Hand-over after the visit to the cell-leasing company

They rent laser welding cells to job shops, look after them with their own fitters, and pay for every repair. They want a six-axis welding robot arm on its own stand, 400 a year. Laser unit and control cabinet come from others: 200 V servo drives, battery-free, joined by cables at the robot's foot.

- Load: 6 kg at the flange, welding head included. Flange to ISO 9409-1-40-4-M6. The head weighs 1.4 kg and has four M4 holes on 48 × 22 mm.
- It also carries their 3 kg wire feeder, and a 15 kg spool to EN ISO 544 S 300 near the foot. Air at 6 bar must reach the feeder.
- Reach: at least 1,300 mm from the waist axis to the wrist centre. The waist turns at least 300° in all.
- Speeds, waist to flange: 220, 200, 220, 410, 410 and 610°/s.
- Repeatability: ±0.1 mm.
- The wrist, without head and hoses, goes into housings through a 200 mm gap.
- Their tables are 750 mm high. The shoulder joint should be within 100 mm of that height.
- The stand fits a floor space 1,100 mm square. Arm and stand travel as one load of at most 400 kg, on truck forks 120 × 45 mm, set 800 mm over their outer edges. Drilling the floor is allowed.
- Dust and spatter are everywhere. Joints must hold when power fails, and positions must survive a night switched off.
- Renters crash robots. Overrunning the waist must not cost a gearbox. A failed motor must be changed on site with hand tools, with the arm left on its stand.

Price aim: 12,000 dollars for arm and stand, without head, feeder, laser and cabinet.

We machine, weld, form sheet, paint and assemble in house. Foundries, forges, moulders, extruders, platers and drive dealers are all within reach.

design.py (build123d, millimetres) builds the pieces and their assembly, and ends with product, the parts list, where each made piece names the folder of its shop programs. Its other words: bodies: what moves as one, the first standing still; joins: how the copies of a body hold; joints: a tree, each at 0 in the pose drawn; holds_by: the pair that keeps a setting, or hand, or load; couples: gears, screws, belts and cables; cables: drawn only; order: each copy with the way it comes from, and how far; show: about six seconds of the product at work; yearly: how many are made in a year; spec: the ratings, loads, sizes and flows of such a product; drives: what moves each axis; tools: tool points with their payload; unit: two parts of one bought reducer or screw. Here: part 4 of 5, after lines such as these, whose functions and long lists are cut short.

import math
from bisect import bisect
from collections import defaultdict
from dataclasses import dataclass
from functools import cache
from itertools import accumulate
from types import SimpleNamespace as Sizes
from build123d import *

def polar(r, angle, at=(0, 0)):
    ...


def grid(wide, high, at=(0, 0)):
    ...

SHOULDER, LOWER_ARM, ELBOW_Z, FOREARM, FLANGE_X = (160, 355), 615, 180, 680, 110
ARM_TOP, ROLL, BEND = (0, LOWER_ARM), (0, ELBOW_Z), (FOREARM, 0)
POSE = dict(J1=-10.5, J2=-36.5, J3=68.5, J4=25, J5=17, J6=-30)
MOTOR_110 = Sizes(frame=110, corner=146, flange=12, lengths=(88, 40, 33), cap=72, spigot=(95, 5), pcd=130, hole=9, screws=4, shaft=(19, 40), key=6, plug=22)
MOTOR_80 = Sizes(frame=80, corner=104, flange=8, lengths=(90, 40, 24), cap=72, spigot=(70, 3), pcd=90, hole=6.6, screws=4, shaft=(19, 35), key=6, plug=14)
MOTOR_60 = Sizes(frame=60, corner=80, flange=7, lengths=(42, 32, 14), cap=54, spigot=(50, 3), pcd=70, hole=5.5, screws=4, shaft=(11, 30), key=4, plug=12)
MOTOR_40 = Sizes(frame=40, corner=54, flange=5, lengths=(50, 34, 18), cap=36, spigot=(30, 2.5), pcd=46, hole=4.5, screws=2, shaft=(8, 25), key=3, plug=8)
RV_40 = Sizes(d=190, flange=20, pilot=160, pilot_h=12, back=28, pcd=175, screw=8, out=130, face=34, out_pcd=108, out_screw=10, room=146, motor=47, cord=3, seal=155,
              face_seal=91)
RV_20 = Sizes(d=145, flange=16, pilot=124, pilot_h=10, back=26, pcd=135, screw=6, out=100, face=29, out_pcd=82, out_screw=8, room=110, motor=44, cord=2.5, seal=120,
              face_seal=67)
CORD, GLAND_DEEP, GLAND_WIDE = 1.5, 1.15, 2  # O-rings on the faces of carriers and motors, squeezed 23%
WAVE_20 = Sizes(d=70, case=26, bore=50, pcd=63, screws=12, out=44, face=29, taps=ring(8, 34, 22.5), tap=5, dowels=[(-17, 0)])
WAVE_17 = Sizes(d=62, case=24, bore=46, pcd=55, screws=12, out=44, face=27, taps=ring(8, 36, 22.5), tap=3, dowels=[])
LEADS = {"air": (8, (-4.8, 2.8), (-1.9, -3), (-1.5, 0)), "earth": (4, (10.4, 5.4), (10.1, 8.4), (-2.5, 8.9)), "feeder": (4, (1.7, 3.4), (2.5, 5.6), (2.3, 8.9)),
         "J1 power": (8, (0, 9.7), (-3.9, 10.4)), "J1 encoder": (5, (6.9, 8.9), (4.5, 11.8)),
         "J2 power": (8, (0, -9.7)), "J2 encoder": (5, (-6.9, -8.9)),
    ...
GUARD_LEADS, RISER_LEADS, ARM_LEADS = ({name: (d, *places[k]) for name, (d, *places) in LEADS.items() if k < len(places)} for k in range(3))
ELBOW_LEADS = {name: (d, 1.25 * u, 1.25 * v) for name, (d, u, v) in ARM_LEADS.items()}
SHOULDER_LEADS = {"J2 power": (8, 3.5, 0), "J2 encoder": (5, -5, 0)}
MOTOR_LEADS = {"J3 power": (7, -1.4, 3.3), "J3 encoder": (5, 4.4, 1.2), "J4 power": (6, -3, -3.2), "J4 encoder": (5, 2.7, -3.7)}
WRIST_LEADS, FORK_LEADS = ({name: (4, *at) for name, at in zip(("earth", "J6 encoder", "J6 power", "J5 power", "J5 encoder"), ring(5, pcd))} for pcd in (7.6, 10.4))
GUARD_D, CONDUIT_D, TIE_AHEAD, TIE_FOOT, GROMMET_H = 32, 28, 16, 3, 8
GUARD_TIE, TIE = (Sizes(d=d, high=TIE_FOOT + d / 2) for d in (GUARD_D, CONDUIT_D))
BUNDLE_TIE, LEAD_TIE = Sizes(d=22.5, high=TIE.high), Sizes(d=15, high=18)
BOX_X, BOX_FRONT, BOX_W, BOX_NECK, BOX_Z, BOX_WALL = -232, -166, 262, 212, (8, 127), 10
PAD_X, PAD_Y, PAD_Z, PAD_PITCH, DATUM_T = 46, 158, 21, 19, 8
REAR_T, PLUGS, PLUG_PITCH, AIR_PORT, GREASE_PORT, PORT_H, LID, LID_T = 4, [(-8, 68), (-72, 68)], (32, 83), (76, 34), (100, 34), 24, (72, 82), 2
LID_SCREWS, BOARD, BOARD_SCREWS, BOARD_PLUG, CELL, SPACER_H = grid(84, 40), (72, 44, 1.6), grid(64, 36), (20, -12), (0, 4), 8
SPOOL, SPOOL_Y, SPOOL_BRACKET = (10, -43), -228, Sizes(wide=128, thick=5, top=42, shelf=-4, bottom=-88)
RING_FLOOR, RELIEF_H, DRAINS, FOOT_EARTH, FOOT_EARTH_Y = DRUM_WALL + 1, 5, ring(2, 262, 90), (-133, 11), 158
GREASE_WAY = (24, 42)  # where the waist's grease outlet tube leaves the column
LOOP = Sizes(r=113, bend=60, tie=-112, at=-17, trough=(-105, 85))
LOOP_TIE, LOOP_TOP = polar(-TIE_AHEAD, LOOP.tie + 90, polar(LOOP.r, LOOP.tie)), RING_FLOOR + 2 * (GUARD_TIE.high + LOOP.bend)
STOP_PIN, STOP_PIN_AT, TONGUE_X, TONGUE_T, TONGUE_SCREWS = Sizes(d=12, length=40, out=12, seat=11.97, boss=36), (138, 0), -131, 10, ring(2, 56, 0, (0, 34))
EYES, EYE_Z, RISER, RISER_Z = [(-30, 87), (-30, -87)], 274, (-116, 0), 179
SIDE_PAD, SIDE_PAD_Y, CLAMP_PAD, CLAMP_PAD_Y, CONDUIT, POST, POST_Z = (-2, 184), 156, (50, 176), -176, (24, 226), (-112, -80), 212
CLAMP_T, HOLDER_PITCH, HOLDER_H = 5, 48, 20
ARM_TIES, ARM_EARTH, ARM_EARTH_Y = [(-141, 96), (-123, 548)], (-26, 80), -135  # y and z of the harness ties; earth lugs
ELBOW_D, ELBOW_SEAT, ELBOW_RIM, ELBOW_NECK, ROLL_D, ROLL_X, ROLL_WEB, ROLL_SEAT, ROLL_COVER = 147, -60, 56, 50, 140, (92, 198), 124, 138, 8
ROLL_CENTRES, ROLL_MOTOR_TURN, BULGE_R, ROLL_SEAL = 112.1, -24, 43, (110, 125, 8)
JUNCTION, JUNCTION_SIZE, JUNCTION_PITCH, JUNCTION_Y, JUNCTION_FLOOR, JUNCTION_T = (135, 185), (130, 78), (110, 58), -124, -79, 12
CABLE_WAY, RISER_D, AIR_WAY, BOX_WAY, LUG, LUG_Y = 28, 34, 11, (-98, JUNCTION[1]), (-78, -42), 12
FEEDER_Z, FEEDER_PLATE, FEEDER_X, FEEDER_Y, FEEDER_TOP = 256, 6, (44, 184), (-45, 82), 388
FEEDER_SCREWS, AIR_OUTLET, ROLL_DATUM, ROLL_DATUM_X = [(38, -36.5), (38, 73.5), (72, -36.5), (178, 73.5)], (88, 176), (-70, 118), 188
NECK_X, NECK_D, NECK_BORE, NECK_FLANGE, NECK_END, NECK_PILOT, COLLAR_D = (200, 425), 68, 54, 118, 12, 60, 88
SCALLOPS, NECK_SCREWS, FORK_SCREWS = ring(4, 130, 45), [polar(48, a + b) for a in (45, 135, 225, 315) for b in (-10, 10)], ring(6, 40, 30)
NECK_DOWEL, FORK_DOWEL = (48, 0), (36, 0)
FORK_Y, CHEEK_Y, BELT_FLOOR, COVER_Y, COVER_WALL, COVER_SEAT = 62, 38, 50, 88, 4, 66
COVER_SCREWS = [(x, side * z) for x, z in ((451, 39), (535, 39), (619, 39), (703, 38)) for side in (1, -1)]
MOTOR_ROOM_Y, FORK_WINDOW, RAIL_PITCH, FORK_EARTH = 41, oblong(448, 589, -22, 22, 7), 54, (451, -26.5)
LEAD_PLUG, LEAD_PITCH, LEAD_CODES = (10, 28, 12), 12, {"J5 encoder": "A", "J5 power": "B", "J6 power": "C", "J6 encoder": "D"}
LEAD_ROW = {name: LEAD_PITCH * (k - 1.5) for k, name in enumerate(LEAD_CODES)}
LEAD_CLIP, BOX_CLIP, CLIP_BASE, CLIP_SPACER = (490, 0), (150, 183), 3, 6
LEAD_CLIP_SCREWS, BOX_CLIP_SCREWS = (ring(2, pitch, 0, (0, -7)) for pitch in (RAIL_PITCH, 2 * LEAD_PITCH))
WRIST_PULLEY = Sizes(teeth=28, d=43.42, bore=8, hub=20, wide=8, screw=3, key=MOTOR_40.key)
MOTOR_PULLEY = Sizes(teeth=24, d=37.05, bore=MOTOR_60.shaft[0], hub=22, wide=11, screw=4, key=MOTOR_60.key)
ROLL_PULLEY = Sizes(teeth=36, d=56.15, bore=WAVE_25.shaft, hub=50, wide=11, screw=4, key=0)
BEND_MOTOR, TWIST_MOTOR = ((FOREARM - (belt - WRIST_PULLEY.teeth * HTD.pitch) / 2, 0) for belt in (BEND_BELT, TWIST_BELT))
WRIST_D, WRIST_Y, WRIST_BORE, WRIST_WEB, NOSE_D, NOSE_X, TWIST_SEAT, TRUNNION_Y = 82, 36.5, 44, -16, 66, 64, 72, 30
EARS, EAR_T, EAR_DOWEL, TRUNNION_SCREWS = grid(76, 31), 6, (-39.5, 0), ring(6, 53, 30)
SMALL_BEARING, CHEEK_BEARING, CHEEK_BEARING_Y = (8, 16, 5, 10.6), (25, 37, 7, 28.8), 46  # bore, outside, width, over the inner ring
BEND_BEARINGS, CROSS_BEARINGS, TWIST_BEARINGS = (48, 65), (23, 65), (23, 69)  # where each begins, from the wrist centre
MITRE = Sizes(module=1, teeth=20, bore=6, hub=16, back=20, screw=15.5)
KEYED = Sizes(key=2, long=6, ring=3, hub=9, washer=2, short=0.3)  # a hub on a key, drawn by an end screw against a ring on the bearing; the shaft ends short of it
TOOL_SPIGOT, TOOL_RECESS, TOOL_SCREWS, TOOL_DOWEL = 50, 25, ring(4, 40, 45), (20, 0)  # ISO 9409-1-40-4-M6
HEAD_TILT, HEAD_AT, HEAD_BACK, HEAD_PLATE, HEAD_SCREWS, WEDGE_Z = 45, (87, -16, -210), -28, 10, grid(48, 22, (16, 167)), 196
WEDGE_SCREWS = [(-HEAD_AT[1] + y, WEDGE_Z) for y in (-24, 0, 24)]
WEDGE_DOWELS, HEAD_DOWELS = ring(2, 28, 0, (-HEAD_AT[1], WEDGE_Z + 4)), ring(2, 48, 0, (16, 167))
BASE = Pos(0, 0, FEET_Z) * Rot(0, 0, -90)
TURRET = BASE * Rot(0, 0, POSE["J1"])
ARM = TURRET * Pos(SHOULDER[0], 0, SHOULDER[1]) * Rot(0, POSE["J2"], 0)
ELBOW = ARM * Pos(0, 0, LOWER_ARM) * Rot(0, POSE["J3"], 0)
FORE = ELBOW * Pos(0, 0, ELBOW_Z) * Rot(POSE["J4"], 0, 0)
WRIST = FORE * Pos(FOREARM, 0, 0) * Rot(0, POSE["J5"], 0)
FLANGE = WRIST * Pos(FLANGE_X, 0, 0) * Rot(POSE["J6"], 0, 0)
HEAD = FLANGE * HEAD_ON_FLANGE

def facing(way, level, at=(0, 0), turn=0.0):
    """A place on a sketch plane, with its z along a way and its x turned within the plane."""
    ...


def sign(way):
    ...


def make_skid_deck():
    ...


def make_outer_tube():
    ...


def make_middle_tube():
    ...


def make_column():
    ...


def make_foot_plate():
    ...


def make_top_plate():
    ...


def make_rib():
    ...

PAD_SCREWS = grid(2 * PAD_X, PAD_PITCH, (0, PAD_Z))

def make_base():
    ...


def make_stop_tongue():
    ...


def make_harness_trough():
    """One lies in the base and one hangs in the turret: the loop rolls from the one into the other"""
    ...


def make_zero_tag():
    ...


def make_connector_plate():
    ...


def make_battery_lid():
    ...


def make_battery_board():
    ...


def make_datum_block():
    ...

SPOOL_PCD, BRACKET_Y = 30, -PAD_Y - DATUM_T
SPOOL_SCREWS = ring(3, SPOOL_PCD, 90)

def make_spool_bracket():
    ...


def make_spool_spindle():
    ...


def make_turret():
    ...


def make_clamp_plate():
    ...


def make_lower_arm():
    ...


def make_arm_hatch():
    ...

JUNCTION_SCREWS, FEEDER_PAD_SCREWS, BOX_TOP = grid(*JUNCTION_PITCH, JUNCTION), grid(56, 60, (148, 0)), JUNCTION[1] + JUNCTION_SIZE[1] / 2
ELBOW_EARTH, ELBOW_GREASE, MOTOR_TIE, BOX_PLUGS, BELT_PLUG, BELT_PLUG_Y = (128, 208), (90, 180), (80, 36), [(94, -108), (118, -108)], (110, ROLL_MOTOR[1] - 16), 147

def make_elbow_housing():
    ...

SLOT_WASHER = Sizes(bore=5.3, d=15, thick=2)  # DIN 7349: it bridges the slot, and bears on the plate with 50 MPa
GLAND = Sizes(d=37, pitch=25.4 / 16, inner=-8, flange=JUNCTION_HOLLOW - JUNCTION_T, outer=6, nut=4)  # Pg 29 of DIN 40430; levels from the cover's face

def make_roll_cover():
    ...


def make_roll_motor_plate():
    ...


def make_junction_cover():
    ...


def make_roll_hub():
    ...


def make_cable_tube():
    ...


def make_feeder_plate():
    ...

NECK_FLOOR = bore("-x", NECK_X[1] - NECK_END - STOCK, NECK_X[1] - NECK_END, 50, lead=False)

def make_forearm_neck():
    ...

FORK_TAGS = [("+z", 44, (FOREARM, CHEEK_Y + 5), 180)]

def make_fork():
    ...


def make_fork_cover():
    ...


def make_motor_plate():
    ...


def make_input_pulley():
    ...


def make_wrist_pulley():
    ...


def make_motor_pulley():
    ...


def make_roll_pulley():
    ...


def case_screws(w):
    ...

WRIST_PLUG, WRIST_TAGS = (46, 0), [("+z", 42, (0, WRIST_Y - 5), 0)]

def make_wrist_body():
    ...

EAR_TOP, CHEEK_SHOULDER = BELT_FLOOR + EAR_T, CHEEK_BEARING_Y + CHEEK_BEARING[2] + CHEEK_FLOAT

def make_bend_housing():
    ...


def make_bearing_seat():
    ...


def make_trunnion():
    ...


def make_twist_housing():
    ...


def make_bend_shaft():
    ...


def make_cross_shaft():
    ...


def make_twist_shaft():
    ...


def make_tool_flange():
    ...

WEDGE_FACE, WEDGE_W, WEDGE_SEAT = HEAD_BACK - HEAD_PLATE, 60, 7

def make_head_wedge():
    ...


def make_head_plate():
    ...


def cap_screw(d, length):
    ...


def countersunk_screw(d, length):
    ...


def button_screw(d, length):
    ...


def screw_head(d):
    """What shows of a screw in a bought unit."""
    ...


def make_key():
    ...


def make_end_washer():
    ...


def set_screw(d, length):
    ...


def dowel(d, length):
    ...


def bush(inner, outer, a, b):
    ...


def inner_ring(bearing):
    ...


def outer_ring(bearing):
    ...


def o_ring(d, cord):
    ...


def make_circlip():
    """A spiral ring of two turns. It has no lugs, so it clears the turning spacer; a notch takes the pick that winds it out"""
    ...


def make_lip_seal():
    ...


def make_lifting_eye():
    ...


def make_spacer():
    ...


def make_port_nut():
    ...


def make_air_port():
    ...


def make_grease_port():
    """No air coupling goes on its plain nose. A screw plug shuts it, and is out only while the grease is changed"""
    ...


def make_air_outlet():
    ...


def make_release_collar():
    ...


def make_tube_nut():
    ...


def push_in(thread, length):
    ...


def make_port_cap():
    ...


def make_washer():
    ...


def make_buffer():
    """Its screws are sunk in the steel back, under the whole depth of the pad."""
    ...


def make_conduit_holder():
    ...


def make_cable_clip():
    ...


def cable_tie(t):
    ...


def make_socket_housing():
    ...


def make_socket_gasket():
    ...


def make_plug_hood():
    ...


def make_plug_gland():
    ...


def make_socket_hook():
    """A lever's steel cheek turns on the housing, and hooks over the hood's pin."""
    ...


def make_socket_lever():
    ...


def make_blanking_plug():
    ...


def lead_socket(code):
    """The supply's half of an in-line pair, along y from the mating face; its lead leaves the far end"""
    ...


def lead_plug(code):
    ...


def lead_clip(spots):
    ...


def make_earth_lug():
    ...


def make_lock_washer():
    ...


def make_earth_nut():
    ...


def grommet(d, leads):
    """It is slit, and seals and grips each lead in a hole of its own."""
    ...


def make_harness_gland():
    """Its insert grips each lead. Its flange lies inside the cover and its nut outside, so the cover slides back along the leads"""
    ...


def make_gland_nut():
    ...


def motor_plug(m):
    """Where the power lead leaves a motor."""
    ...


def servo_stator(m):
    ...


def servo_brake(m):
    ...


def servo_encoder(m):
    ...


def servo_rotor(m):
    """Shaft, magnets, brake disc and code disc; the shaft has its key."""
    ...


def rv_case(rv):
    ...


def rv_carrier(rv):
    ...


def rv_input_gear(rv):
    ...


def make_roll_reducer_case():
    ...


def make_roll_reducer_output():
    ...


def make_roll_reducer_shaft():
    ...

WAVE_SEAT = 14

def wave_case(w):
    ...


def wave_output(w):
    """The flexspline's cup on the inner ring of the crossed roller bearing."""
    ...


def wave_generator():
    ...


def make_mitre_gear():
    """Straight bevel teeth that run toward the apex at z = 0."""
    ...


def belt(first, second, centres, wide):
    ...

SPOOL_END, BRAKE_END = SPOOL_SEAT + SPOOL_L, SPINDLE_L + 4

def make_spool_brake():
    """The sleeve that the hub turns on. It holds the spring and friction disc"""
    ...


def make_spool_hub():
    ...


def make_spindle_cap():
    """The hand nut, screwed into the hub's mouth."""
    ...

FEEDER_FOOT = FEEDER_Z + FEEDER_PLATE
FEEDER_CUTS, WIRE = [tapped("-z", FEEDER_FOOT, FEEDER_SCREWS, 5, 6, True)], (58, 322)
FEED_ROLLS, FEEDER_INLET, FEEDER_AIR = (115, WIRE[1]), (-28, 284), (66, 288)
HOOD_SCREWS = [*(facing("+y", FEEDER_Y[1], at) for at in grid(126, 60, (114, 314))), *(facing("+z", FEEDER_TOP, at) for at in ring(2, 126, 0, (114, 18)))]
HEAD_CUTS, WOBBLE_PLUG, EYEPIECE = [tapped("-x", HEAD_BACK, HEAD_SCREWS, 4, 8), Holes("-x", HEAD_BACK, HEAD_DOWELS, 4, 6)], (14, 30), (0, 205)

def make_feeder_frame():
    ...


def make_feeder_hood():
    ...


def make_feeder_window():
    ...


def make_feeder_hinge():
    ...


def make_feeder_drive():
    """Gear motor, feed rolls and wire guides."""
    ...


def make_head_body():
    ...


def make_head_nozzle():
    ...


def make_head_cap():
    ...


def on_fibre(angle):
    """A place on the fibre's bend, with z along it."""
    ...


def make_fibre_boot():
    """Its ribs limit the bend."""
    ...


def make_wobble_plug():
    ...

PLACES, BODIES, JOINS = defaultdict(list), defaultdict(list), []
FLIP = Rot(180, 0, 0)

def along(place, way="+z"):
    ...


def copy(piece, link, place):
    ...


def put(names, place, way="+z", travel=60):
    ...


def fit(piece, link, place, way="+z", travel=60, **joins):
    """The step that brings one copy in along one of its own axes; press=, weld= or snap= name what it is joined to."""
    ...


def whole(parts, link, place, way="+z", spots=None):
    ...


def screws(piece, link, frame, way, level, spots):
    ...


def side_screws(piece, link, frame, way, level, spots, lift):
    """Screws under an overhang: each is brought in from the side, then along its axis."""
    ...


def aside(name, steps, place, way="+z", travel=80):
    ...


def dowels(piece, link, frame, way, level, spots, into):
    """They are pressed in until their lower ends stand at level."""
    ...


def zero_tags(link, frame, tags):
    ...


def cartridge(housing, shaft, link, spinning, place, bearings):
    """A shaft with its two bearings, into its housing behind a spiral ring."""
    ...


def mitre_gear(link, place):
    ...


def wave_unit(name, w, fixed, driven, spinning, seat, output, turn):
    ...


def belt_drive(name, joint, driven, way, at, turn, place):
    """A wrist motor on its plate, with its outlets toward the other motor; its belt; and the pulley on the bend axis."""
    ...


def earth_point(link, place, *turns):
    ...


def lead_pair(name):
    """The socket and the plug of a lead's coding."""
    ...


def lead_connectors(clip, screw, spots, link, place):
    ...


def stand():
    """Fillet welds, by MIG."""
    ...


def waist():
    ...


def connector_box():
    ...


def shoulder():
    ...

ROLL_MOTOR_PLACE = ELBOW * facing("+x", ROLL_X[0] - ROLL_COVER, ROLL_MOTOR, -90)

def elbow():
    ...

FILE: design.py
def forearm():
    right, left, cross, nose = FORE * facing("-y", 0, BEND), FORE * facing("+y", 0, BEND), WRIST * facing("+y", 0), WRIST * facing("+x", 0)
    bend_seat, bend_output, twist_seat, tool = left * Pos(0, 0, -BELT_FLOOR), cross * Pos(0, 0, -BELT_FLOOR), nose * Pos(0, 0, TWIST_SEAT), FLANGE * facing("+x", 0)
    in_mesh = Rot(0, 0, 180 / MITRE.teeth)
    bend = [*cartridge("Bend housing", "Bend shaft", "forearm", "J5 input", (right, right), BEND_BEARINGS), *wave_unit("Bend", WAVE_20, "forearm", "wrist", "J5 input", bend_seat, bend_output, Rot()),
            screws("Screw M3x20", "forearm", bend_seat, "+z", WAVE_SEAT, case_screws(WAVE_20))]
    twist = [*cartridge("Twist housing", "Twist shaft", "wrist", "J6 input", (nose, nose * in_mesh), TWIST_BEARINGS), *mitre_gear("J6 input", nose * in_mesh)]
    trunnion = [*cartridge("Trunnion", "Cross shaft", "wrist", "J6 cross shaft", (cross, cross), CROSS_BEARINGS), *mitre_gear("J6 cross shaft", cross)]
    pinned = [fit("Tool flange", "flange", tool), fit("Dowel 6x16", "flange", FLANGE * facing("+x", -8, TOOL_DOWEL), travel=20, press=["Tool flange-1"])]
    rings = [copy(f"Bearing 6805 {which} ring", link, left * Pos(0, 0, CHEEK_BEARING_Y)) for which, link in (("inner", "wrist"), ("outer", "forearm"))]
    JOINS.append([rings[0], "Trunnion-1", "press"])
    steps = [fit("Fork", "forearm", FORE), fit("Dowel 4x10", "forearm", FORE * facing("+x", NECK_X[1] - 5, FORK_DOWEL), "-z", 15, press=["Fork-1"]),
             *dowels("Dowel 4x10", "forearm", right, "+z", BELT_FLOOR - 5, [EAR_DOWEL], "Fork"),
             fit("Forearm neck", "forearm", FORE, "-x"), screws("Screw M5x25", "forearm", FORE, "-x", NECK_FLOOR.floor, FORK_SCREWS), fit("Wrist body", "wrist", WRIST, "+x", 120),
             *aside("J5 reducer", bend, right), screws("Screw M4x16", "forearm", right, "+z", EAR_TOP, EARS), screws("Screw M5x14", "wrist", cross, "+z", WRIST_WEB, WAVE_20.taps),
             *aside("twist cartridge", twist, nose), *aside("trunnion", trunnion, cross), screws("Screw M4x12", "wrist", cross, "+z", TRUNNION_Y + 5, TRUNNION_SCREWS),
             put(rings, left), fit("Bearing seat", "forearm", left), screws("Screw M4x16", "forearm", left, "+z", EAR_TOP, EARS),
             *wave_unit("Twist", WAVE_17, "wrist", "flange", "J6 input", twist_seat, tool * Pos(0, 0, TWIST_SEAT - FLANGE_X), in_mesh),
             screws("Screw M3x30", "wrist", twist_seat, "+z", WAVE_SEAT, case_screws(WAVE_17)), *aside("tool flange", pinned, tool),
             screws("Screw M3x12", "flange", tool, "+z", -4, WAVE_17.taps), screws("Grease plug M6x6", "wrist", WRIST, "+z", NOSE_D / 2 - 2, [WRIST_PLUG]),
             *zero_tags("forearm", FORE, FORK_TAGS), *zero_tags("wrist", WRIST, WRIST_TAGS)]
    return [*aside("forearm", steps, FORE, "+x"), *side_screws("Painted screw M5x25", "forearm", FORE, "+x", NECK_X[0] + NECK_END, NECK_SCREWS, 90)]


def wrist_drives():
    """The wrist's harness comes through the roll axis, plug by plug, into the empty fork. There its grommet is closed round it and pushed home."""
    seat, clip = FORE * facing("+x", NECK_X[1] + 3, turn=180), FORE * facing("+y", BELT_FLOOR + CLIP_SPACER, LEAD_CLIP, -90)
    steps = [{"put": fit("Wrist grommet", "forearm", seat, press=["Fork-1"])["put"], "path": [[40 * v for v in along(seat)], [90 * v for v in along(clip)]]},
             *earth_point("forearm", FORE * facing("-y", -BELT_FLOOR, FORK_EARTH), 90),
             *belt_drive("Bend", "J5", "J5 input", "-y", BEND_MOTOR, 0, FORE * facing("-y", 0, BEND)),
             *belt_drive("Twist", "J6", "J6 cross shaft", "+y", TWIST_MOTOR, 180, WRIST * facing("+y", 0)),
             put([copy("Clip spacer", "forearm", clip * Pos(*at, -CLIP_SPACER)) for at in LEAD_CLIP_SCREWS], clip),
             *lead_connectors("Lead clip", "Countersunk screw M4x16", LEAD_CLIP_SCREWS, "forearm", clip)]
    for side in (FORE, FORE * FLIP):
        steps += [fit("Fork cover", "forearm", side, "+y"), screws("Screw M5x12", "forearm", side, "+y", COVER_SEAT, COVER_SCREWS)]
    return steps


def junction_box():
    """Here the two harnesses meet. For a new roll belt they are parted, and the wrist's free end goes through the roll cover and the belt."""
    lid = ELBOW * facing("-y", JUNCTION_Y, JUNCTION)
    gland = lid * Pos(0, 0, JUNCTION_T) * Rot(0, 0, 180)
    entry = [fit("Junction cover", "elbow", lid), fit("Harness gland", "elbow", gland, "-z"), fit("Gland nut", "elbow", gland, travel=30)]
    return [*earth_point("elbow", ELBOW * facing("-y", JUNCTION_FLOOR, ELBOW_EARTH), 180, 265),
            *lead_connectors("Box clip", "Countersunk screw M4x10", BOX_CLIP_SCREWS, "elbow", ELBOW * facing("-y", JUNCTION_FLOOR, BOX_CLIP, -90)),
            fit("Box grommet", "elbow", ELBOW * facing("-x", 77, BOX_WAY, 180), travel=15, press=["Elbow housing-1"]),
            *aside("junction cover", entry, lid), screws("Painted screw M5x16", "elbow", lid, "+z", JUNCTION_T - 6, grid(*JUNCTION_PITCH))]


def welding_gear():
    steps = []
    for way, x in ((way, x) for way in ("+y", "-y") for x in (PAD_X, -PAD_X)):
        steps.append(fit("Datum block", "base", BASE * facing(way, sign(way) * PAD_Y, (x, PAD_Z))))
    spindle = BASE * facing("-y", SPOOL_Y, SPOOL)
    holder = [fit("Spool bracket", "base", BASE), fit("Spool spindle", "base", spindle), screws("Screw M5x12", "base", spindle, "-z", -SPOOL_BRACKET.thick, SPOOL_SCREWS),
              put([copy(part, link, spindle) for part, link in (("Spool brake", "base"), ("Spool hub", "spool"))], spindle, travel=100),
              screws("Screw M8x20", "base", spindle, "+z", BRAKE_END, [(0, 0)]), fit("Spindle cap", "spool", spindle)]
    return [*steps, screws("Screw M6x20", "base", BASE, "+y", PAD_Y + DATUM_T, PAD_SCREWS), *aside("spool holder", holder, BASE, "-y"),
            screws("Screw M6x20", "base", BASE, "-y", BRACKET_Y - SPOOL_BRACKET.thick, PAD_SCREWS),
            fit("Feeder plate", "elbow", ELBOW * Pos(0, 0, FEEDER_Z)), screws("Countersunk screw M6x16", "elbow", ELBOW, "+z", FEEDER_FOOT, FEEDER_PAD_SCREWS),
            whole(FEEDER_PARTS, "elbow", ELBOW, spots={"Feeder screw head": HOOD_SCREWS}), screws("Screw M5x12", "elbow", ELBOW, "-z", FEEDER_Z, FEEDER_SCREWS[:3]),
            *side_screws("Screw M5x12", "elbow", ELBOW, "-z", FEEDER_Z, FEEDER_SCREWS[3:], 16),
            fit("Head wedge", "flange", FLANGE, "+x"),
            {**screws("Screw M6x16", "flange", FLANGE, "+x", WEDGE_SEAT, TOOL_SCREWS), "travel": 60}, *dowels("Dowel 4x10", "flange", HEAD, "+x", WEDGE_FACE - 5, WEDGE_DOWELS, "Head wedge"),
            fit("Head plate", "flange", HEAD, "+x"), *dowels("Dowel 4x10", "flange", HEAD, "+x", HEAD_BACK - 5, HEAD_DOWELS, "Head plate"),
            screws("Screw M5x12", "flange", HEAD, "+x", HEAD_BACK - 6, WEDGE_SCREWS), whole(HEAD_PARTS, "flange", HEAD, "+x"),
            screws("Screw M4x16", "flange", HEAD, "-x", WEDGE_FACE, HEAD_SCREWS)]


# Finish, grams and tapped holes of each part of the two bought process units. Spool, filler wire and liner are not fitted: as it stands, the robot welds without filler.
FEEDER_PARTS = {"Feeder frame": ("black paint", 900, FEEDER_CUTS), "Feeder hood": ("#b5121b paint", 500), "Feeder window": ("#4a4a48 plastic", 10), "Feeder hinge": ("stainless steel", 40),
                "Feeder drive": ("stainless steel", 1550), "Feeder screw head": ("zinc steel", 0.3)}
HEAD_PARTS = {"Head body": ("#d9dbdd paint", 1250, HEAD_CUTS), "Head nozzle": ("#e4e4e4 paint", 90), "Head cap": ("black plastic", 10), "Fibre boot": ("black plastic", 10),
              "Wobble plug": ("black plastic", 15)}
ORDER = [*stand(), *waist(), *connector_box(), *shoulder(), *elbow(), *forearm(), *wrist_drives(), *junction_box(), *welding_gear()]

# ---------------------------------------------------------------- cables
FRAMES = {"floor": ("base", Pos()), "base": ("base", BASE), "turret": ("turret", TURRET), "arm": ("lower arm", ARM), "elbow": ("elbow", ELBOW), "fore": ("forearm", FORE),
          "head": ("flange", HEAD), "M1": ("turret", PLACES["Motor 110 stator"][0]), "M2": ("turret", PLACES["Motor 110 stator"][1]), "M3": ("elbow", PLACES["Motor 80 stator"][0]),
          "M4": ("elbow", ROLL_MOTOR_PLACE), "M5": ("forearm", PLACES["Motor 40 stator"][0]), "M6": ("forearm", PLACES["Motor 40 stator"][1]),
          "board": ("base", PLACES["Battery board"][0])}


def run(*route):
    """A route names a frame, then points in it; a point may carry the way that the cable runs there."""
    stops = []
    for item in route:
        if isinstance(item, str):
            link, frame = FRAMES[item]
        else:
            stops.append((link, (frame * Pos(*item[:3])).position, Vector(along(frame, item[3])) if len(item) > 3 else None, None))
    return stops


def stop(link, place, way="+z", side="+x"):
    """A place that a bundle passes along one of its axes, with its u along another."""
    return link, place.position, Vector(along(place, way)), Vector(along(place, side))


def held_by(name, points, *axes):
    """Points in a copy that holds a cable."""
    piece, _, number = name.rpartition("-")
    link = next(link for link, names in BODIES.items() if name in names)
    return [stop(link, PLACES[piece][int(number) - 1] * Pos(*point), *axes) for point in points]


def in_grommet(name):
    return held_by(name, [(0, 0, 0), (0, 0, GROMMET_H)])


def in_tie(name, t, way="+x", side="+z"):
    return held_by(name, [(TIE_AHEAD, 0, t.high)], way, side)


def lug(number, way):
    """The barrel of an earth lug."""
    return held_by(f"Earth lug-{number}", [(16, 0, 2.6)], way)


def smooth(stops):
    """Gives a way to the points that have none."""
    legs = [(b[1] - a[1]).normalized() for a, b in zip(stops, stops[1:])] or [Vector()]
    return [(link, point, (before + after).normalized() if way is None else way, side) for (link, point, way, side), before, after in zip(stops, legs[:1] + legs, legs + legs[-1:])]


def beside(stops, name, leads, start=None, end=None):
    """One strand of a bundle, which twists evenly from its first place to its last two; start, end: how the leads lie there, if they are spread."""
    stops, sides, lays = smooth(stops), [stops[0][3]], [start or leads, *[leads] * (len(stops) - 3), *[end or leads] * 2]
    for (_, _, before, _), (_, _, way, _) in zip(stops, stops[1:]):
        sides.append(sides[-1] - (before + way) * (sides[-1].dot(way) / (1 + before.dot(way))))
    twist, strand = math.degrees(math.atan2(sides[-1].cross(stops[-1][3]).dot(stops[-1][2]), sides[-1].dot(stops[-1][3]))), []
    for k, ((link, point, way, _), side, lay) in enumerate(zip(stops, sides, lays)):
        _, u, v = lay[name]
        a, b = polar(math.hypot(u, v), math.degrees(math.atan2(v, u)) + twist * min(k / max(len(stops) - 2, 1), 1))
        strand.append((link, point + side * a + way.cross(side) * b, way, None))
    return strand


def cable(d, finish, *runs):
    stops = smooth([point for stops in runs for point in stops])
    return {"d": d, "finish": finish, "through": [[link, [round(v, 1) for v in point], [round(v, 3) for v in way]] for link, point, way, _ in stops]}


def power_plug(m):
    return *motor_plug(m), "-z"


def encoder_plug(m):
    return m.cap / 2 + m.plug, 0, m.lengths[2] / 2 - sum(m.lengths), "-x"


def on_loop(link, angle, bent):
    """A place on the waist's loop: at an angle of the base, and so many degrees into the bend that begins there."""
    ahead, up = polar(LOOP.bend, bent - 90)
    return stop(link, BASE * Rot(0, 0, angle + math.degrees(ahead / LOOP.r)) * Pos(LOOP.r, 0, (RING_FLOOR + LOOP_TOP) / 2 + up) * Rot(bent, 0, 0), "+y", "+z")


BLACK, GREEN, EARTH, GLAND_X, HOLDER_Y = "black rubber", "#2f5a28 rubber", "green-yellow rubber", BOX_X - REAR_T - 122, CLAMP_PAD_Y - CLAMP_T - HOLDER_H
# The harness is held on each side of J1, J2, J3 and J4. At the waist its bend travels half as far as the turret, in a spring guard that presses both runs into their troughs.
LOOP_AT = LOOP.at + POSE["J1"] / 2
LOOP_ENDS = LOOP.tie, LOOP.tie + POSE["J1"]
WAIST_LOOP = [*(on_loop("base", angle, 0) for angle in (LOOP_ENDS[0], (LOOP_ENDS[0] + LOOP_AT) / 2)), *(on_loop("base", LOOP_AT, bent) for bent in (0, 45, 90)),
              *(on_loop("turret", LOOP_AT, bent) for bent in (135, 180)), *(on_loop("turret", angle, 180) for angle in ((LOOP_ENDS[1] + LOOP_AT) / 2, LOOP_ENDS[1]))]
INTO_LOOP = [stop("base", BASE * Pos(-132, -70, 42) * Rot(0, 8, -20), "+x", "+z"), *WAIST_LOOP]
TO_RISER = [*INTO_LOOP, stop("turret", TURRET * Pos(RISER[0] + 4, -36, LOOP_TOP - 26) * Rot(0, 0, 14), "+y", "-z"), *in_grommet("Harness grommet-1")]
UP_THE_ARM = [TO_RISER[-1], *run("turret", (-124, -30, 224), (POST[0] - 24, POST[1], POST_Z + 17, "-y"), (-104, -150, 222), (-46, -190, 222),
                                 (CONDUIT[0] - 12, HOLDER_Y, CONDUIT[1], "+x"), (CONDUIT[0] + 12, HOLDER_Y, CONDUIT[1], "+x"), (76, -222, 238), (94, -248, 266), (106, -250, 304),
                                 "arm", (-16, -222, 32)),
              *in_tie("Harness tie-1", TIE), *run("arm", (0, ARM_TIES[0][0] - TIE.high, 122, "+z"), (0, -153, 410, "+z")), *in_tie("Bundle tie-1", BUNDLE_TIE, "-x"),
              *run("arm", (0, -196, 586), "elbow", (16, -258, 36), (58, -270, 102), (112, -224, 162)), *held_by("Harness gland-1", [(0, 0, GLAND.outer), (0, 0, GLAND.inner)], "-z")]
BOX_BEND = BOX_WAY[0] - (JUNCTION_Y - JUNCTION_T - GLAND.inner)
THROUGH_BOX = [UP_THE_ARM[-1], *run("elbow", (*polar(BOX_BEND, 45, (JUNCTION[0] - BOX_BEND, BOX_WAY[0] - BOX_BEND)), BOX_WAY[1]), (JUNCTION[0] - BOX_BEND, *BOX_WAY, "-x")),
               *in_grommet("Box grommet-1")]
THROUGH_ROLL = [*in_tie("Lead tie-1", LEAD_TIE, side="-y"), *run("elbow", (86, *ROLL, "+x"), "fore", (NECK_X[0], 0, 0, "+x"), (NECK_X[1] - 20, 0, 0, "+x")), *in_grommet("Wrist grommet-1")]


def from_socket(name):
    """The inner end of a lead at the base's connectors."""
    (y, z), (_, u, v) = PLUGS[name.endswith("encoder")], GUARD_LEADS[name]
    return run("base", (BOX_X + 8, y - 1.2 * v, z + 2 * u + 8 * name.endswith("encoder"), "+x"), (-176, -46 - 2.3 * v, 56 + 2.3 * u))


def to_riser(name):
    return beside(TO_RISER, name, GUARD_LEADS, end=RISER_LEADS)


def up_the_arm(name):
    return beside(UP_THE_ARM, name, ARM_LEADS, RISER_LEADS, ELBOW_LEADS)


def to_elbow(name):
    """From the base, through the junction box and out at its rear."""
    return to_riser(name) + up_the_arm(name)[1:] + beside(THROUGH_BOX, name, ELBOW_LEADS)[1:]


def to_fork(name, behind_box, in_fork):
    """A lead of the wrist's harness, from the junction box's grommet on."""
    return beside(THROUGH_BOX[-2:], name, ELBOW_LEADS) + run("elbow", *behind_box) + beside(THROUGH_ROLL, name, WRIST_LEADS, end=FORK_LEADS) + run("fore", *in_fork)


def motor_lead(name, before, *after):
    """To an elbow motor: before and after are its ways on each side of the clamp on the neck."""
    return cable(LEADS[name][0], BLACK, from_socket(name), to_elbow(name), run("elbow", *before), beside(in_tie("Lead clamp-1", LEAD_TIE, "-x"), name, MOTOR_LEADS), run("elbow", *after))


def to_box_clip(name):
    """From the gland, by a quarter and a half circle, round to the front of a connector."""
    (_, u, v), gland_y, z = ELBOW_LEADS[name], BOX_WAY[0] - BOX_BEND, BOX_CLIP[1] - LEAD_ROW[name]
    r, off = (JUNCTION_FLOOR - CLIP_BASE - LEAD_PLUG[2] / 2 - gland_y) / 3, JUNCTION[1] + v - z
    quarter, half = (JUNCTION[0] - u + r, gland_y), (BOX_CLIP[0] + LEAD_PLUG[1] / 2, gland_y + 2 * r)
    return run("elbow", (*polar(r, 135, quarter), z + off), (*polar(r, 90, quarter), z + off, "+x"), (*polar(r, -90, half), z + off, "+x"),
               *((*polar(r, angle, half), z + off * (1 - math.sin(math.radians(angle))) / 2) for angle in (-45, 0, 45)))


def wrist_leads(name, behind_box, to_motor):
    """Three leads in a row: from the base to the junction box, from there to the fork, and the motor's own. They fan out toward each clip."""
    (socket, plug), end, power = lead_pair(name), LEAD_PLUG[1] / 2, name.endswith("power")
    in_fork = [(x, y, -fan * LEAD_ROW[name]) for x, y, fan in ((456, 17, 0.6), (459, 54, 0.9))]
    into_fork, into_box = (held_by(f"{socket}-{k}", [(0, end, 0)], "-y") for k in (1, 2))
    from_fork, from_box = (held_by(f"{plug}-{k}", [(0, -end, 0)], "-y") for k in (1, 2))
    return [cable(LEADS[name][0], BLACK if power else GREEN, *runs) for runs in (
        (from_socket(name), to_riser(name), up_the_arm(name)[1:], to_box_clip(name), into_box),
        (from_box, to_fork(name, behind_box, in_fork), into_fork),
        (from_fork, run("fore", *to_motor, "M" + name[1], (power_plug if power else encoder_plug)(MOTOR_40))))]


SLEEVE_END = [stop("flange", HEAD * on_fibre(170), "-z")]
CABLES = [
    # from the cabinet: power and brakes, encoders
    cable(15, BLACK, run("floor", (224, 474, 101), (186, 400, 112), (192, 364, 176), (180, 410, 224), (157, 456, 180), (124, 466, 122), (40, 470, 170),
                         "base", (-440, -8, -20), (GLAND_X, *PLUGS[0], "+x"))),
    cable(14, BLACK, run("floor", (200, 474, 100), (205, 330, 101), (150, 274, 101), (20, 330, 108), (-60, 440, 160), "base", (-440, -72, -20), (GLAND_X, *PLUGS[1], "+x"))),
    # the back-up cell's two cores
    cable(3, "red rubber", run("board", (*BOARD_PLUG, BOARD[2], "+z"), "base", (-200, 70, 96), (-192, 10, 102), (-195, -50, 102), (BOX_X + 8, PLUGS[1][0], 96, "-x"))),
    # earth, from the power connector to each link that carries 200 V; each end has a lug of its own
    cable(4, EARTH, run("base", (BOX_X + 8, PLUGS[0][0] - 8, 40, "+x"), (-211, -5, 38)), lug(3, "-x")),
    cable(4, EARTH, lug(4, "+x"), run("base", (-210, 17, 63), (-164, -43, 82)), to_riser("earth"), run("turret", (-116, 21, 215), (-94, 17, 217), (-87, -3, 196)), lug(1, "-x")),
    cable(4, EARTH, lug(2, "+x"), run("turret", (-115, -29, 193), (-132, -33, 205), (-142, -49, 223)), up_the_arm("earth")[2:13],
          run("arm", (-16, -163, 138), (-34, -152, 139), (-40, -142, 114)), lug(5, "-x")),
    cable(4, EARTH, lug(6, "+x"), run("arm", (-14, -141, 125), (-16, -152, 190), (-14, -160, 330)), up_the_arm("earth")[13:],
          run("elbow", (139, -117, 192), (138, -104, 171), (132, -93, 168), (128, -84, 175)), lug(9, "-x")),
    cable(4, EARTH, lug(8, "+x"), to_fork("earth", [(51, -82, 196), (60, -53, 186)], [(454, -16, 4), (453, -44, 5)]), lug(7, "-x")),
    # air to the elbow's outlet and from there to the feeder, and the waist's old grease to its plugged port
    cable(8, BLACK, run("base", (BOX_X + 17, *AIR_PORT, "+x"), (BOX_X + 24, *AIR_PORT, "+x"), (-174, 50, 30), (-205, -22, 31), (-195, -46, 38)), to_elbow("air"),
          run("elbow", (26, -61, 184), (29, 50, 178), (76, *AIR_OUTLET, "+x"), (ROLL_WEB - 5, *AIR_OUTLET, "+x"))),
    cable(8, BLACK, run("elbow", (ROLL_X[1] + 10, *AIR_OUTLET, "+x"), (230, *AIR_OUTLET, "+x"), (269.6, 82.5, 192.4), (286, 77, 232), (269.6, 71.5, 271.6),
                        (230, *FEEDER_AIR, "-x"), (FEEDER_X[1], *FEEDER_AIR, "-x"))),
    cable(8, "white plastic", held_by("Grease outlet-1", [(0, 0, 5), (0, 0, 18)]),
          run("base", (-1, 4, 34), (-62, *GREASE_WAY), (-101, 46, 45), (-157, 81, 40), (BOX_X + 24, *GREASE_PORT, "-x"), (BOX_X + 17, *GREASE_PORT, "-x"))),
    # each motor has a lead for power and brake, and one for its encoder (plain green is signal, not earth): waist, shoulder, elbow, roll, bend, twist
    cable(8, "#e8701a rubber", from_socket("J1 power"), to_riser("J1 power"), run("turret", (-132, -2, 218), "M1", power_plug(MOTOR_110))),
    cable(5, GREEN, from_socket("J1 encoder"), to_riser("J1 encoder"), run("turret", (-113, 18, 226), (-84, 27, 290), (-79, 10, 320), "M1", encoder_plug(MOTOR_110))),
    cable(8, BLACK, from_socket("J2 power"), beside(INTO_LOOP, "J2 power", GUARD_LEADS), run("turret", (-66, -83, 171), (-57, -87, 209), (35, -106, 212), (84, -85, 232)),
          beside(in_grommet("Grommet-1"), "J2 power", SHOULDER_LEADS), run("M2", power_plug(MOTOR_110))),
    cable(5, GREEN, from_socket("J2 encoder"), beside(INTO_LOOP, "J2 encoder", GUARD_LEADS), run("turret", (-60, -80, 175), (-50, -93, 206), (31, -110, 199), (90, -72, 223)),
          beside(in_grommet("Grommet-1"), "J2 encoder", SHOULDER_LEADS), run("M2", (104, -22, -80), (88, -26, -136), (74, -8, -146), encoder_plug(MOTOR_110))),
    motor_lead("J3 power", [(29, -88, 174), (22, -1, 145), (63, 46, 103)], (84, 63, 31), (78, 61, 20), (54, 62, 5), "M3", power_plug(MOTOR_80)),
    motor_lead("J3 encoder", [(38, -92, 168), (41, 5, 134), (77, 69, 99)], (75, 118, 17), (63, 124, 4), "M3", encoder_plug(MOTOR_80)),
    motor_lead("J4 power", [(39, -88, 160), (33, 3, 125), (62, 64, 85)], (69, 91, 19), (67, 122, 53), (61, 109, 90), "M4", power_plug(MOTOR_60)),
    motor_lead("J4 encoder", [(45, -80, 164), (61, -2, 131), (72, 71, 84)], (85, 90, 22), (79, 118, 32), (23, 115, 62), "M4", encoder_plug(MOTOR_60)),
    *wrist_leads("J5 power", [(53, -77, 186), (57, -51, 178)], [(530, 50, 7), (535, 0, 20), (518, -10, 8)]),
    *wrist_leads("J5 encoder", [(50, -80, 191), (55, -51, 184)], [(518, 62, 16), (523, 54, 10), (519, 46, 3)]),
    *wrist_leads("J6 power", [(52, -75, 178), (59, -50, 170)], [(524, 54, -7), (535, 20, -2)]),
    *wrist_leads("J6 encoder", [(55, -80, 175), (62, -53, 172)], [(523, 50, -16), (516, -28, -8)]),
    # the wire feeder's lead
    cable(4, BLACK, from_socket("feeder"), to_elbow("feeder"), run("elbow", (46, -94, 208), (30, -66, 245), (26, -38, 276), (FEEDER_X[0], *FEEDER_INLET, "+x"), (100, -28, 301))),
    # over the harness: the spring guard at the waist and the conduit at the shoulder; in the elbow's loop the leads lie open
    cable(GUARD_D, "stainless steel", WAIST_LOOP), cable(CONDUIT_D, "black plastic", UP_THE_ARM[2:13]),
    # the sleeve with the process lines, and these at the head: fibre, wobble cable, water out and back, gas, and the capped end of a spare line
    cable(26, "#7d8284 fabric", run("floor", (190, 470, 106), (170, 400, 150), (90, 380, 280), "turret", (-340, -210, 20), (-280, -250, 260), "arm", (-150, -190, 300), (-116, -162, 520),
                                    "elbow", (-115, -122, 40), (-53, -98, 160), (38, -60, 209)), held_by("Sleeve clip-1", [(24, 0, 17)], "-y"),
          run("elbow", (68, 59, 226), (99, 89, 227), (150, 86, 224), (200, 60, 238), (260, 26, 241), (330, -8, 229),
              "fore", (390, -44, 40), (422, -90, 24), (466, -107, 6), (600, -105, -22), (690, -120, -21), "head", (-130, -143, 256), (-78, -122, 300)), SLEEVE_END),
    cable(6, "#e3c04a rubber", SLEEVE_END, [stop("flange", HEAD * on_fibre(angle), "-z") for angle in (105, 42)]),
    cable(6, BLACK, SLEEVE_END, run("head", (-36, -62, 390), (-6, 10, 350), (*WOBBLE_PLUG, 262, "-z"))),
    cable(6, "#d8352a rubber", SLEEVE_END, run("head", (-52, -60, 380), (-40, -4, 325), (-22, 8, 208, "-z"))),
    cable(6, "#2f7fd0 rubber", SLEEVE_END, run("head", (-40, -66, 378), (-34, -28, 340), (-49, -50, 296), (-30, -22, 238), (-22, -9, 208, "-z"))),
    cable(5, "#b98ac4 rubber", SLEEVE_END, run("head", (-34, -64, 397), (-14, -22, 354), (-8, -14, 280), (-6, -10, 244, "-z"))),
    cable(13, BLACK, SLEEVE_END, run("head", (-46, -100, 400))),
]


def copies(piece, shape):
    return [place * shape for place in PLACES[piece]]


if __name__ == "__main__":
    assembly = Compound(children=[
        *copies("Skid deck", make_skid_deck()),  # Skid deck
        *copies("Outer tube", make_outer_tube()),  # Outer tube
        *copies("Middle tube", make_middle_tube()),  # Middle tube
        *copies("Foot plate", make_foot_plate()),  # Foot plate
        *copies("Column", make_column()),  # Column
        *copies("Rib", make_rib()),  # Rib
        *copies("Top plate", make_top_plate()),  # Top plate
        *copies("Base", make_base()),  # Base

        *copies("O ring 91", o_ring(RV_40.face_seal, CORD)),  # O ring 91
        *copies("Harness trough", make_harness_trough()),  # Harness trough
        *copies("Harness tie", cable_tie(TIE)),  # Harness tie
        *copies("Guard tie", cable_tie(GUARD_TIE)),  # Guard tie
        *copies("Bundle tie", cable_tie(BUNDLE_TIE)),  # Bundle tie
        *copies("Stop tongue", make_stop_tongue()),  # Stop tongue
        *copies("Zero tag", make_zero_tag()),  # Zero tag
        *copies("Turret", make_turret()),  # Turret
        *copies("Stop pin", dowel(STOP_PIN.d + 0.01, STOP_PIN.length)),  # Stop pin
        *copies("Harness grommet", grommet(RISER_D, RISER_LEADS)),  # Harness grommet
        *copies("Grommet", grommet(CABLE_WAY, SHOULDER_LEADS)),  # Grommet
        *copies("Lock washer", make_lock_washer()),  # Lock washer
        *copies("Earth lug", make_earth_lug()),  # Earth lug
        *copies("Reducer 190 case", rv_case(RV_40)),  # Reducer 190 case
        *copies("Reducer 190 carrier", rv_carrier(RV_40)),  # Reducer 190 carrier
        *copies("O ring 155", o_ring(RV_40.seal, RV_40.cord)),  # O ring 155
        *copies("Motor 110 stator", servo_stator(MOTOR_110)),  # Motor 110 stator
        *copies("Motor 110 brake", servo_brake(MOTOR_110)),  # Motor 110 brake
        *copies("Motor 110 encoder", servo_encoder(MOTOR_110)),  # Motor 110 encoder
        *copies("Motor 110 rotor", servo_rotor(MOTOR_110)),  # Motor 110 rotor
        *copies("Motor 110 screw head", screw_head(4)),  # Motor 110 screw head
        *copies("O ring 95", o_ring(MOTOR_110.spigot[0], CORD)),  # O ring 95
        *copies("Reducer 190 input gear", rv_input_gear(RV_40)),  # Reducer 190 input gear
        *copies("Grease outlet", push_in(8, 8)),  # Grease outlet
        *copies("Lifting eye", make_lifting_eye()),  # Lifting eye
        *copies("Battery lid", make_battery_lid()),  # Battery lid
        *copies("Spacer", make_spacer()),  # Spacer
        *copies("Battery board", make_battery_board()),  # Battery board
        *copies("Connector plate", make_connector_plate()),  # Connector plate
        *copies("Earth nut", make_earth_nut()),  # Earth nut
        *copies("Air port", make_air_port()),  # Air port
        *copies("Grease port", make_grease_port()),  # Grease port
        *copies("Port nut", make_port_nut()),  # Port nut
        *copies("Tube nut", make_tube_nut()),  # Tube nut
        *copies("Port cap", make_port_cap()),  # Port cap
        *copies("Socket housing", make_socket_housing()),  # Socket housing
        *copies("Plug hood", make_plug_hood()),  # Plug hood
        *copies("Socket lever", make_socket_lever()),  # Socket lever
        *copies("Socket gasket", make_socket_gasket()),  # Socket gasket
        *copies("Socket hook", make_socket_hook()),  # Socket hook
        *copies("Plug gland", make_plug_gland()),  # Plug gland
        *copies("Signal housing", make_socket_housing()),  # Signal housing
        *copies("Signal hood", make_plug_hood()),  # Signal hood
        *copies("Signal lever", make_socket_lever()),  # Signal lever
        *copies("Signal gasket", make_socket_gasket()),  # Signal gasket
        *copies("Signal hook", make_socket_hook()),  # Signal hook
        *copies("Signal gland", make_plug_gland()),  # Signal gland
        *copies("Blanking plug", make_blanking_plug()),  # Blanking plug
        *copies("Lower arm", make_lower_arm()),  # Lower arm
        *copies("O ring 67", o_ring(RV_20.face_seal, CORD)),  # O ring 67
        *copies("Buffer", make_buffer()),  # Buffer
        *copies("Arm hatch", make_arm_hatch()),  # Arm hatch
        *copies("Clamp plate", make_clamp_plate()),  # Clamp plate
        *copies("Conduit holder", make_conduit_holder()),  # Conduit holder
        *copies("Cable clip", make_cable_clip()),  # Cable clip
        *copies("Roll reducer case", make_roll_reducer_case()),  # Roll reducer case
        *copies("Roll reducer output", make_roll_reducer_output()),  # Roll reducer output
        *copies("Roll reducer shaft", make_roll_reducer_shaft()),  # Roll reducer shaft
        *copies("Roll pulley", make_roll_pulley()),  # Roll pulley
        *copies("Roll cover", make_roll_cover()),  # Roll cover
        *copies("Roll motor plate", make_roll_motor_plate()),  # Roll motor plate
        *copies("Slot washer", bush(SLOT_WASHER.bore, SLOT_WASHER.d, 0, SLOT_WASHER.thick)),  # Slot washer
        *copies("Motor 60 stator", servo_stator(MOTOR_60)),  # Motor 60 stator
        *copies("Motor 60 brake", servo_brake(MOTOR_60)),  # Motor 60 brake
        *copies("Motor 60 encoder", servo_encoder(MOTOR_60)),  # Motor 60 encoder
        *copies("Motor 60 rotor", servo_rotor(MOTOR_60)),  # Motor 60 rotor
        *copies("Motor 60 screw head", screw_head(3)),  # Motor 60 screw head
        *copies("Motor pulley", make_motor_pulley()),  # Motor pulley
        *copies("Box grommet", grommet(RISER_D, ELBOW_LEADS)),  # Box grommet
        *copies("Air grommet", grommet(AIR_WAY, {"air": (LEADS["air"][0], 0, 0)})),  # Air grommet
        *copies("Lead tie", cable_tie(LEAD_TIE)),  # Lead tie
        *copies("Lead clamp", cable_tie(LEAD_TIE)),  # Lead clamp
        *copies("Sleeve clip", make_cable_clip()),  # Sleeve clip
        *copies("Lead connector", lead_socket("A")),  # Lead connector
        *copies("Lead plug", lead_plug("A")),  # Lead plug
        *copies("Lead connector B", lead_socket("B")),  # Lead connector B
        *copies("Lead plug B", lead_plug("B")),  # Lead plug B
        *copies("Lead connector C", lead_socket("C")),  # Lead connector C
        *copies("Lead plug C", lead_plug("C")),  # Lead plug C
        *copies("Lead connector D", lead_socket("D")),  # Lead connector D
        *copies("Lead plug D", lead_plug("D")),  # Lead plug D
        *copies("Lead clip", lead_clip(LEAD_CLIP_SCREWS)),  # Lead clip
        *copies("Box clip", lead_clip(BOX_CLIP_SCREWS)),  # Box clip
        *copies("Clip spacer", bush(4.3, 8, 0, CLIP_SPACER)),  # Clip spacer
        *copies("Elbow housing", make_elbow_housing()),  # Elbow housing
        *copies("Roll hub", make_roll_hub()),  # Roll hub
        *copies("Lip seal", make_lip_seal()),  # Lip seal
        *copies("Cable tube", make_cable_tube()),  # Cable tube
        *copies("Air inlet", push_in(10, 10)),  # Air inlet
        *copies("Roll belt", belt(ROLL_PULLEY, MOTOR_PULLEY, ROLL_CENTRES, 9)),  # Roll belt
        *copies("Reducer 145 case", rv_case(RV_20)),  # Reducer 145 case
        *copies("Reducer 145 carrier", rv_carrier(RV_20)),  # Reducer 145 carrier
        *copies("O ring 120", o_ring(RV_20.seal, RV_20.cord)),  # O ring 120
        *copies("Motor 80 stator", servo_stator(MOTOR_80)),  # Motor 80 stator
        *copies("Motor 80 brake", servo_brake(MOTOR_80)),  # Motor 80 brake
        *copies("Motor 80 encoder", servo_encoder(MOTOR_80)),  # Motor 80 encoder
        *copies("Motor 80 rotor", servo_rotor(MOTOR_80)),  # Motor 80 rotor
        *copies("Motor 80 screw head", screw_head(4)),  # Motor 80 screw head
        *copies("O ring 70", o_ring(MOTOR_80.spigot[0], CORD)),  # O ring 70
        *copies("Reducer 145 input gear", rv_input_gear(RV_20)),  # Reducer 145 input gear
        *copies("Junction cover", make_junction_cover()),  # Junction cover
        *copies("Harness gland", make_harness_gland()),  # Harness gland
        *copies("Gland nut", make_gland_nut()),  # Gland nut
        *copies("Air outlet", make_air_outlet()),  # Air outlet
        *copies("Release collar", make_release_collar()),  # Release collar
        *copies("Datum block", make_datum_block()),  # Datum block
        *copies("Bend shaft", make_bend_shaft()),  # Bend shaft
        *copies("Bearing 688 inner ring", inner_ring(SMALL_BEARING)),  # Bearing 688 inner ring
        *copies("Bearing 688 outer ring", outer_ring(SMALL_BEARING)),  # Bearing 688 outer ring
        *copies("Bend housing", make_bend_housing()),  # Bend housing
        *copies("Circlip", make_circlip()),  # Circlip
        *copies("Spacer ring", bush(8, 10, 0, KEYED.ring)),  # Spacer ring
        *copies("Key", make_key()),  # Key
        *copies("End washer", make_end_washer()),  # End washer
        *copies("Bend wave generator", wave_generator()),  # Bend wave generator
        *copies("Bend reducer case", wave_case(WAVE_20)),  # Bend reducer case
        *copies("Bend reducer output", wave_output(WAVE_20)),  # Bend reducer output
        *copies("Twist shaft", make_twist_shaft()),  # Twist shaft
        *copies("Twist housing", make_twist_housing()),  # Twist housing
        *copies("Mitre gear", make_mitre_gear()),  # Mitre gear
        *copies("Cross shaft", make_cross_shaft()),  # Cross shaft
        *copies("Trunnion", make_trunnion()),  # Trunnion
        *copies("Bearing 6805 inner ring", inner_ring(CHEEK_BEARING)),  # Bearing 6805 inner ring
        *copies("Bearing 6805 outer ring", outer_ring(CHEEK_BEARING)),  # Bearing 6805 outer ring
        *copies("Fork", make_fork()),  # Fork
        *copies("Wrist grommet", grommet(CABLE_WAY, FORK_LEADS)),  # Wrist grommet
        *copies("Forearm neck", make_forearm_neck()),  # Forearm neck
        *copies("Wrist body", make_wrist_body()),  # Wrist body
        *copies("Bearing seat", make_bearing_seat()),  # Bearing seat
        *copies("Twist wave generator", wave_generator()),  # Twist wave generator
        *copies("Twist reducer case", wave_case(WAVE_17)),  # Twist reducer case
        *copies("Twist reducer output", wave_output(WAVE_17)),  # Twist reducer output
        *copies("Tool flange", make_tool_flange()),  # Tool flange
        *copies("Motor plate", make_motor_plate()),  # Motor plate
        *copies("Motor 40 stator", servo_stator(MOTOR_40)),  # Motor 40 stator
        *copies("Motor 40 brake", servo_brake(MOTOR_40)),  # Motor 40 brake
        *copies("Motor 40 encoder", servo_encoder(MOTOR_40)),  # Motor 40 encoder
        *copies("Motor 40 rotor", servo_rotor(MOTOR_40)),  # Motor 40 rotor
        *copies("Wrist pulley", make_wrist_pulley()),  # Wrist pulley
        *copies("Input pulley", make_input_pulley()),  # Input pulley
        *copies("Washer", make_washer()),  # Washer
        *copies("Bend belt", belt(WRIST_PULLEY, WRIST_PULLEY, FOREARM - BEND_MOTOR[0], 6)),  # Bend belt
        *copies("Twist belt", belt(WRIST_PULLEY, WRIST_PULLEY, FOREARM - TWIST_MOTOR[0], 6)),  # Twist belt
        *copies("Fork cover", make_fork_cover()),  # Fork cover
        *copies("Spool bracket", make_spool_bracket()),  # Spool bracket
        *copies("Spool spindle", make_spool_spindle()),  # Spool spindle
        *copies("Spool brake", make_spool_brake()),  # Spool brake
        *copies("Spool hub", make_spool_hub()),  # Spool hub
        *copies("Spindle cap", make_spindle_cap()),  # Spindle cap
        *copies("Feeder plate", make_feeder_plate()),  # Feeder plate
        *copies("Feeder frame", make_feeder_frame()),  # Feeder frame
        *copies("Feeder hood", make_feeder_hood()),  # Feeder hood
        *copies("Feeder window", make_feeder_window()),  # Feeder window
        *copies("Feeder hinge", make_feeder_hinge()),  # Feeder hinge
        *copies("Feeder drive", make_feeder_drive()),  # Feeder drive
        *copies("Feeder screw head", screw_head(3)),  # Feeder screw head
        *copies("Head wedge", make_head_wedge()),  # Head wedge
        *copies("Head plate", make_head_plate()),  # Head plate
        *copies("Head body", make_head_body()),  # Head body
        *copies("Head nozzle", make_head_nozzle()),  # Head nozzle
        *copies("Head cap", make_head_cap()),  # Head cap
        *copies("Fibre boot", make_fibre_boot()),  # Fibre boot
        *copies("Wobble plug", make_wobble_plug()),  # Wobble plug
        *copies("Black plug M10x10", set_screw(10, 10)),  # Black plug M10x10
        *copies("Black screw M12x25", cap_screw(12, 25)),  # Black screw M12x25
        *copies("Black screw M14x35", cap_screw(14, 35)),  # Black screw M14x35
        *copies("Button screw M3x6", button_screw(3, 6)),  # Button screw M3x6
        *copies("Countersunk screw M3x8", countersunk_screw(3, 8)),  # Countersunk screw M3x8
        *copies("Countersunk screw M4x10", countersunk_screw(4, 10)),  # Countersunk screw M4x10
        *copies("Countersunk screw M4x16", countersunk_screw(4, 16)),  # Countersunk screw M4x16
        *copies("Countersunk screw M6x16", countersunk_screw(6, 16)),  # Countersunk screw M6x16
        *copies("Dowel 4x10", dowel(4, 10)),  # Dowel 4x10
        *copies("Dowel 6x16", dowel(6, 16)),  # Dowel 6x16
        *copies("Dowel 10x20", dowel(10, 20)),  # Dowel 10x20
        *copies("Earth screw M4x10", cap_screw(4, 10)),  # Earth screw M4x10
        *copies("Earth stud M4x12", cap_screw(4, 12)),  # Earth stud M4x12
        *copies("Grease plug M6x6", set_screw(6, 6)),  # Grease plug M6x6
        *copies("Grease plug M8x8", set_screw(8, 8)),  # Grease plug M8x8
        *copies("Painted plug M6x6", set_screw(6, 6)),  # Painted plug M6x6
        *copies("Painted plug M10x10", set_screw(10, 10)),  # Painted plug M10x10
        *copies("Painted screw M5x16", cap_screw(5, 16)),  # Painted screw M5x16
        *copies("Painted screw M5x20", cap_screw(5, 20)),  # Painted screw M5x20
        *copies("Painted screw M5x25", cap_screw(5, 25)),  # Painted screw M5x25
        *copies("Painted screw M6x8", cap_screw(6, 8)),  # Painted screw M6x8
        *copies("Painted screw M6x30", cap_screw(6, 30)),  # Painted screw M6x30
        *copies("Painted screw M8x30", cap_screw(8, 30)),  # Painted screw M8x30
        *copies("Painted screw M8x35", cap_screw(8, 35)),  # Painted screw M8x35
        *copies("Painted screw M10x30", cap_screw(10, 30)),  # Painted screw M10x30
        *copies("Screw M3x6", cap_screw(3, 6)),  # Screw M3x6
        *copies("Screw M3x12", cap_screw(3, 12)),  # Screw M3x12
        *copies("Screw M3x20", cap_screw(3, 20)),  # Screw M3x20
        *copies("Screw M3x30", cap_screw(3, 30)),  # Screw M3x30
        *copies("Screw M4x6", cap_screw(4, 6)),  # Screw M4x6
        *copies("Screw M4x10", cap_screw(4, 10)),  # Screw M4x10
        *copies("Screw M4x12", cap_screw(4, 12)),  # Screw M4x12
        *copies("Screw M4x16", cap_screw(4, 16)),  # Screw M4x16
        *copies("Screw M4x25", cap_screw(4, 25)),  # Screw M4x25
        *copies("Screw M5x8", cap_screw(5, 8)),  # Screw M5x8
        *copies("Screw M5x10", cap_screw(5, 10)),  # Screw M5x10
        *copies("Screw M5x12", cap_screw(5, 12)),  # Screw M5x12
        *copies("Screw M5x14", cap_screw(5, 14)),  # Screw M5x14
        *copies("Screw M5x25", cap_screw(5, 25)),  # Screw M5x25
        *copies("Screw M6x8", cap_screw(6, 8)),  # Screw M6x8
        *copies("Screw M6x12", cap_screw(6, 12)),  # Screw M6x12
        *copies("Screw M6x16", cap_screw(6, 16)),  # Screw M6x16
        *copies("Screw M6x20", cap_screw(6, 20)),  # Screw M6x20
        *copies("Screw M6x40", cap_screw(6, 40)),  # Screw M6x40
        *copies("Screw M6x45", cap_screw(6, 45)),  # Screw M6x45
        *copies("Screw M8x20", cap_screw(8, 20)),  # Screw M8x20
        *copies("Screw M8x25", cap_screw(8, 25)),  # Screw M8x25
        *copies("Screw M12x30", cap_screw(12, 30)),  # Screw M12x30
        *copies("Set screw M3x4", set_screw(3, 4)),  # Set screw M3x4
        *copies("Set screw M3x5", set_screw(3, 5)),  # Set screw M3x5
        *copies("Set screw M4x5", set_screw(4, 5)),  # Set screw M4x5
    ])

# ---------------------------------------------------------------- the product
ORANGE, YELLOW, STAND = "#f2500f paint", "#e8b018 paint", "#1b1d1f paint"
STEEL, IRON, CAST_ALLOY, ALLOY, SHAFT_STEEL = "mild steel S235", "ductile iron", "aluminium A356", "aluminium 6061-T6", "alloy steel 42CrMo4"
# The foundry delivers the iron stress-relieved and the A356 as T6; neither has a step of its own
MADE = {
    "Skid deck": (STEEL, "#383532 paint"), "Outer tube": (STEEL, STAND), "Middle tube": (STEEL, STAND), "Foot plate": (STEEL, "#2b2a29 paint"), "Column": (STEEL, STAND),
    "Rib": (STEEL, STAND), "Top plate": (STEEL, STAND), "Base": (IRON, ORANGE), "Turret": (IRON, ORANGE), "Lower arm": (CAST_ALLOY, ORANGE), "Elbow housing": (CAST_ALLOY, ORANGE),
    "Forearm neck": (CAST_ALLOY, ORANGE), "Fork": (CAST_ALLOY, ORANGE), "Fork cover": (CAST_ALLOY, ORANGE), "Wrist body": (CAST_ALLOY, ORANGE),
    "Connector plate": (STEEL, "zinc steel"), "Battery lid": (STEEL, "black paint"), "Battery board": ("FR4", "green"), "Datum block": (STEEL, "blackened steel"),
    "Clamp plate": (STEEL, "black paint"), "Arm hatch": (STEEL, ORANGE), "Roll cover": (ALLOY, ORANGE), "Junction cover": (ALLOY, ORANGE), "Roll hub": ("steel C45", "steel"),
    "Cable tube": ("acetal (POM)", "black plastic"), "Roll pulley": (ALLOY, "aluminium"), "Motor pulley": (ALLOY, "aluminium"), "Wrist pulley": (ALLOY, "aluminium"),
    "Motor plate": (STEEL, "zinc steel"), "Bend housing": (ALLOY, "aluminium"), "Bearing seat": (ALLOY, "aluminium"), "Trunnion": ("steel C45", "steel"), "Twist housing": (ALLOY, ORANGE),
    "Bend shaft": (SHAFT_STEEL, "steel"), "Cross shaft": (SHAFT_STEEL, "steel"), "Twist shaft": (SHAFT_STEEL, "steel"), "Tool flange": (SHAFT_STEEL, "nickel"),
    "Spool bracket": (STEEL, YELLOW), "Spool spindle": (ALLOY, "black paint"), "Feeder plate": (ALLOY, YELLOW),
    "Head wedge": (ALLOY, "aluminium"), "Head plate": (ALLOY, "aluminium"), "Input pulley": (ALLOY, "aluminium"), "Roll motor plate": (ALLOY, ORANGE),
    "Stop tongue": (STEEL, "zinc steel"), "Zero tag": (STEEL, "zinc steel"), "Harness trough": ("PA6", "white plastic"),
}
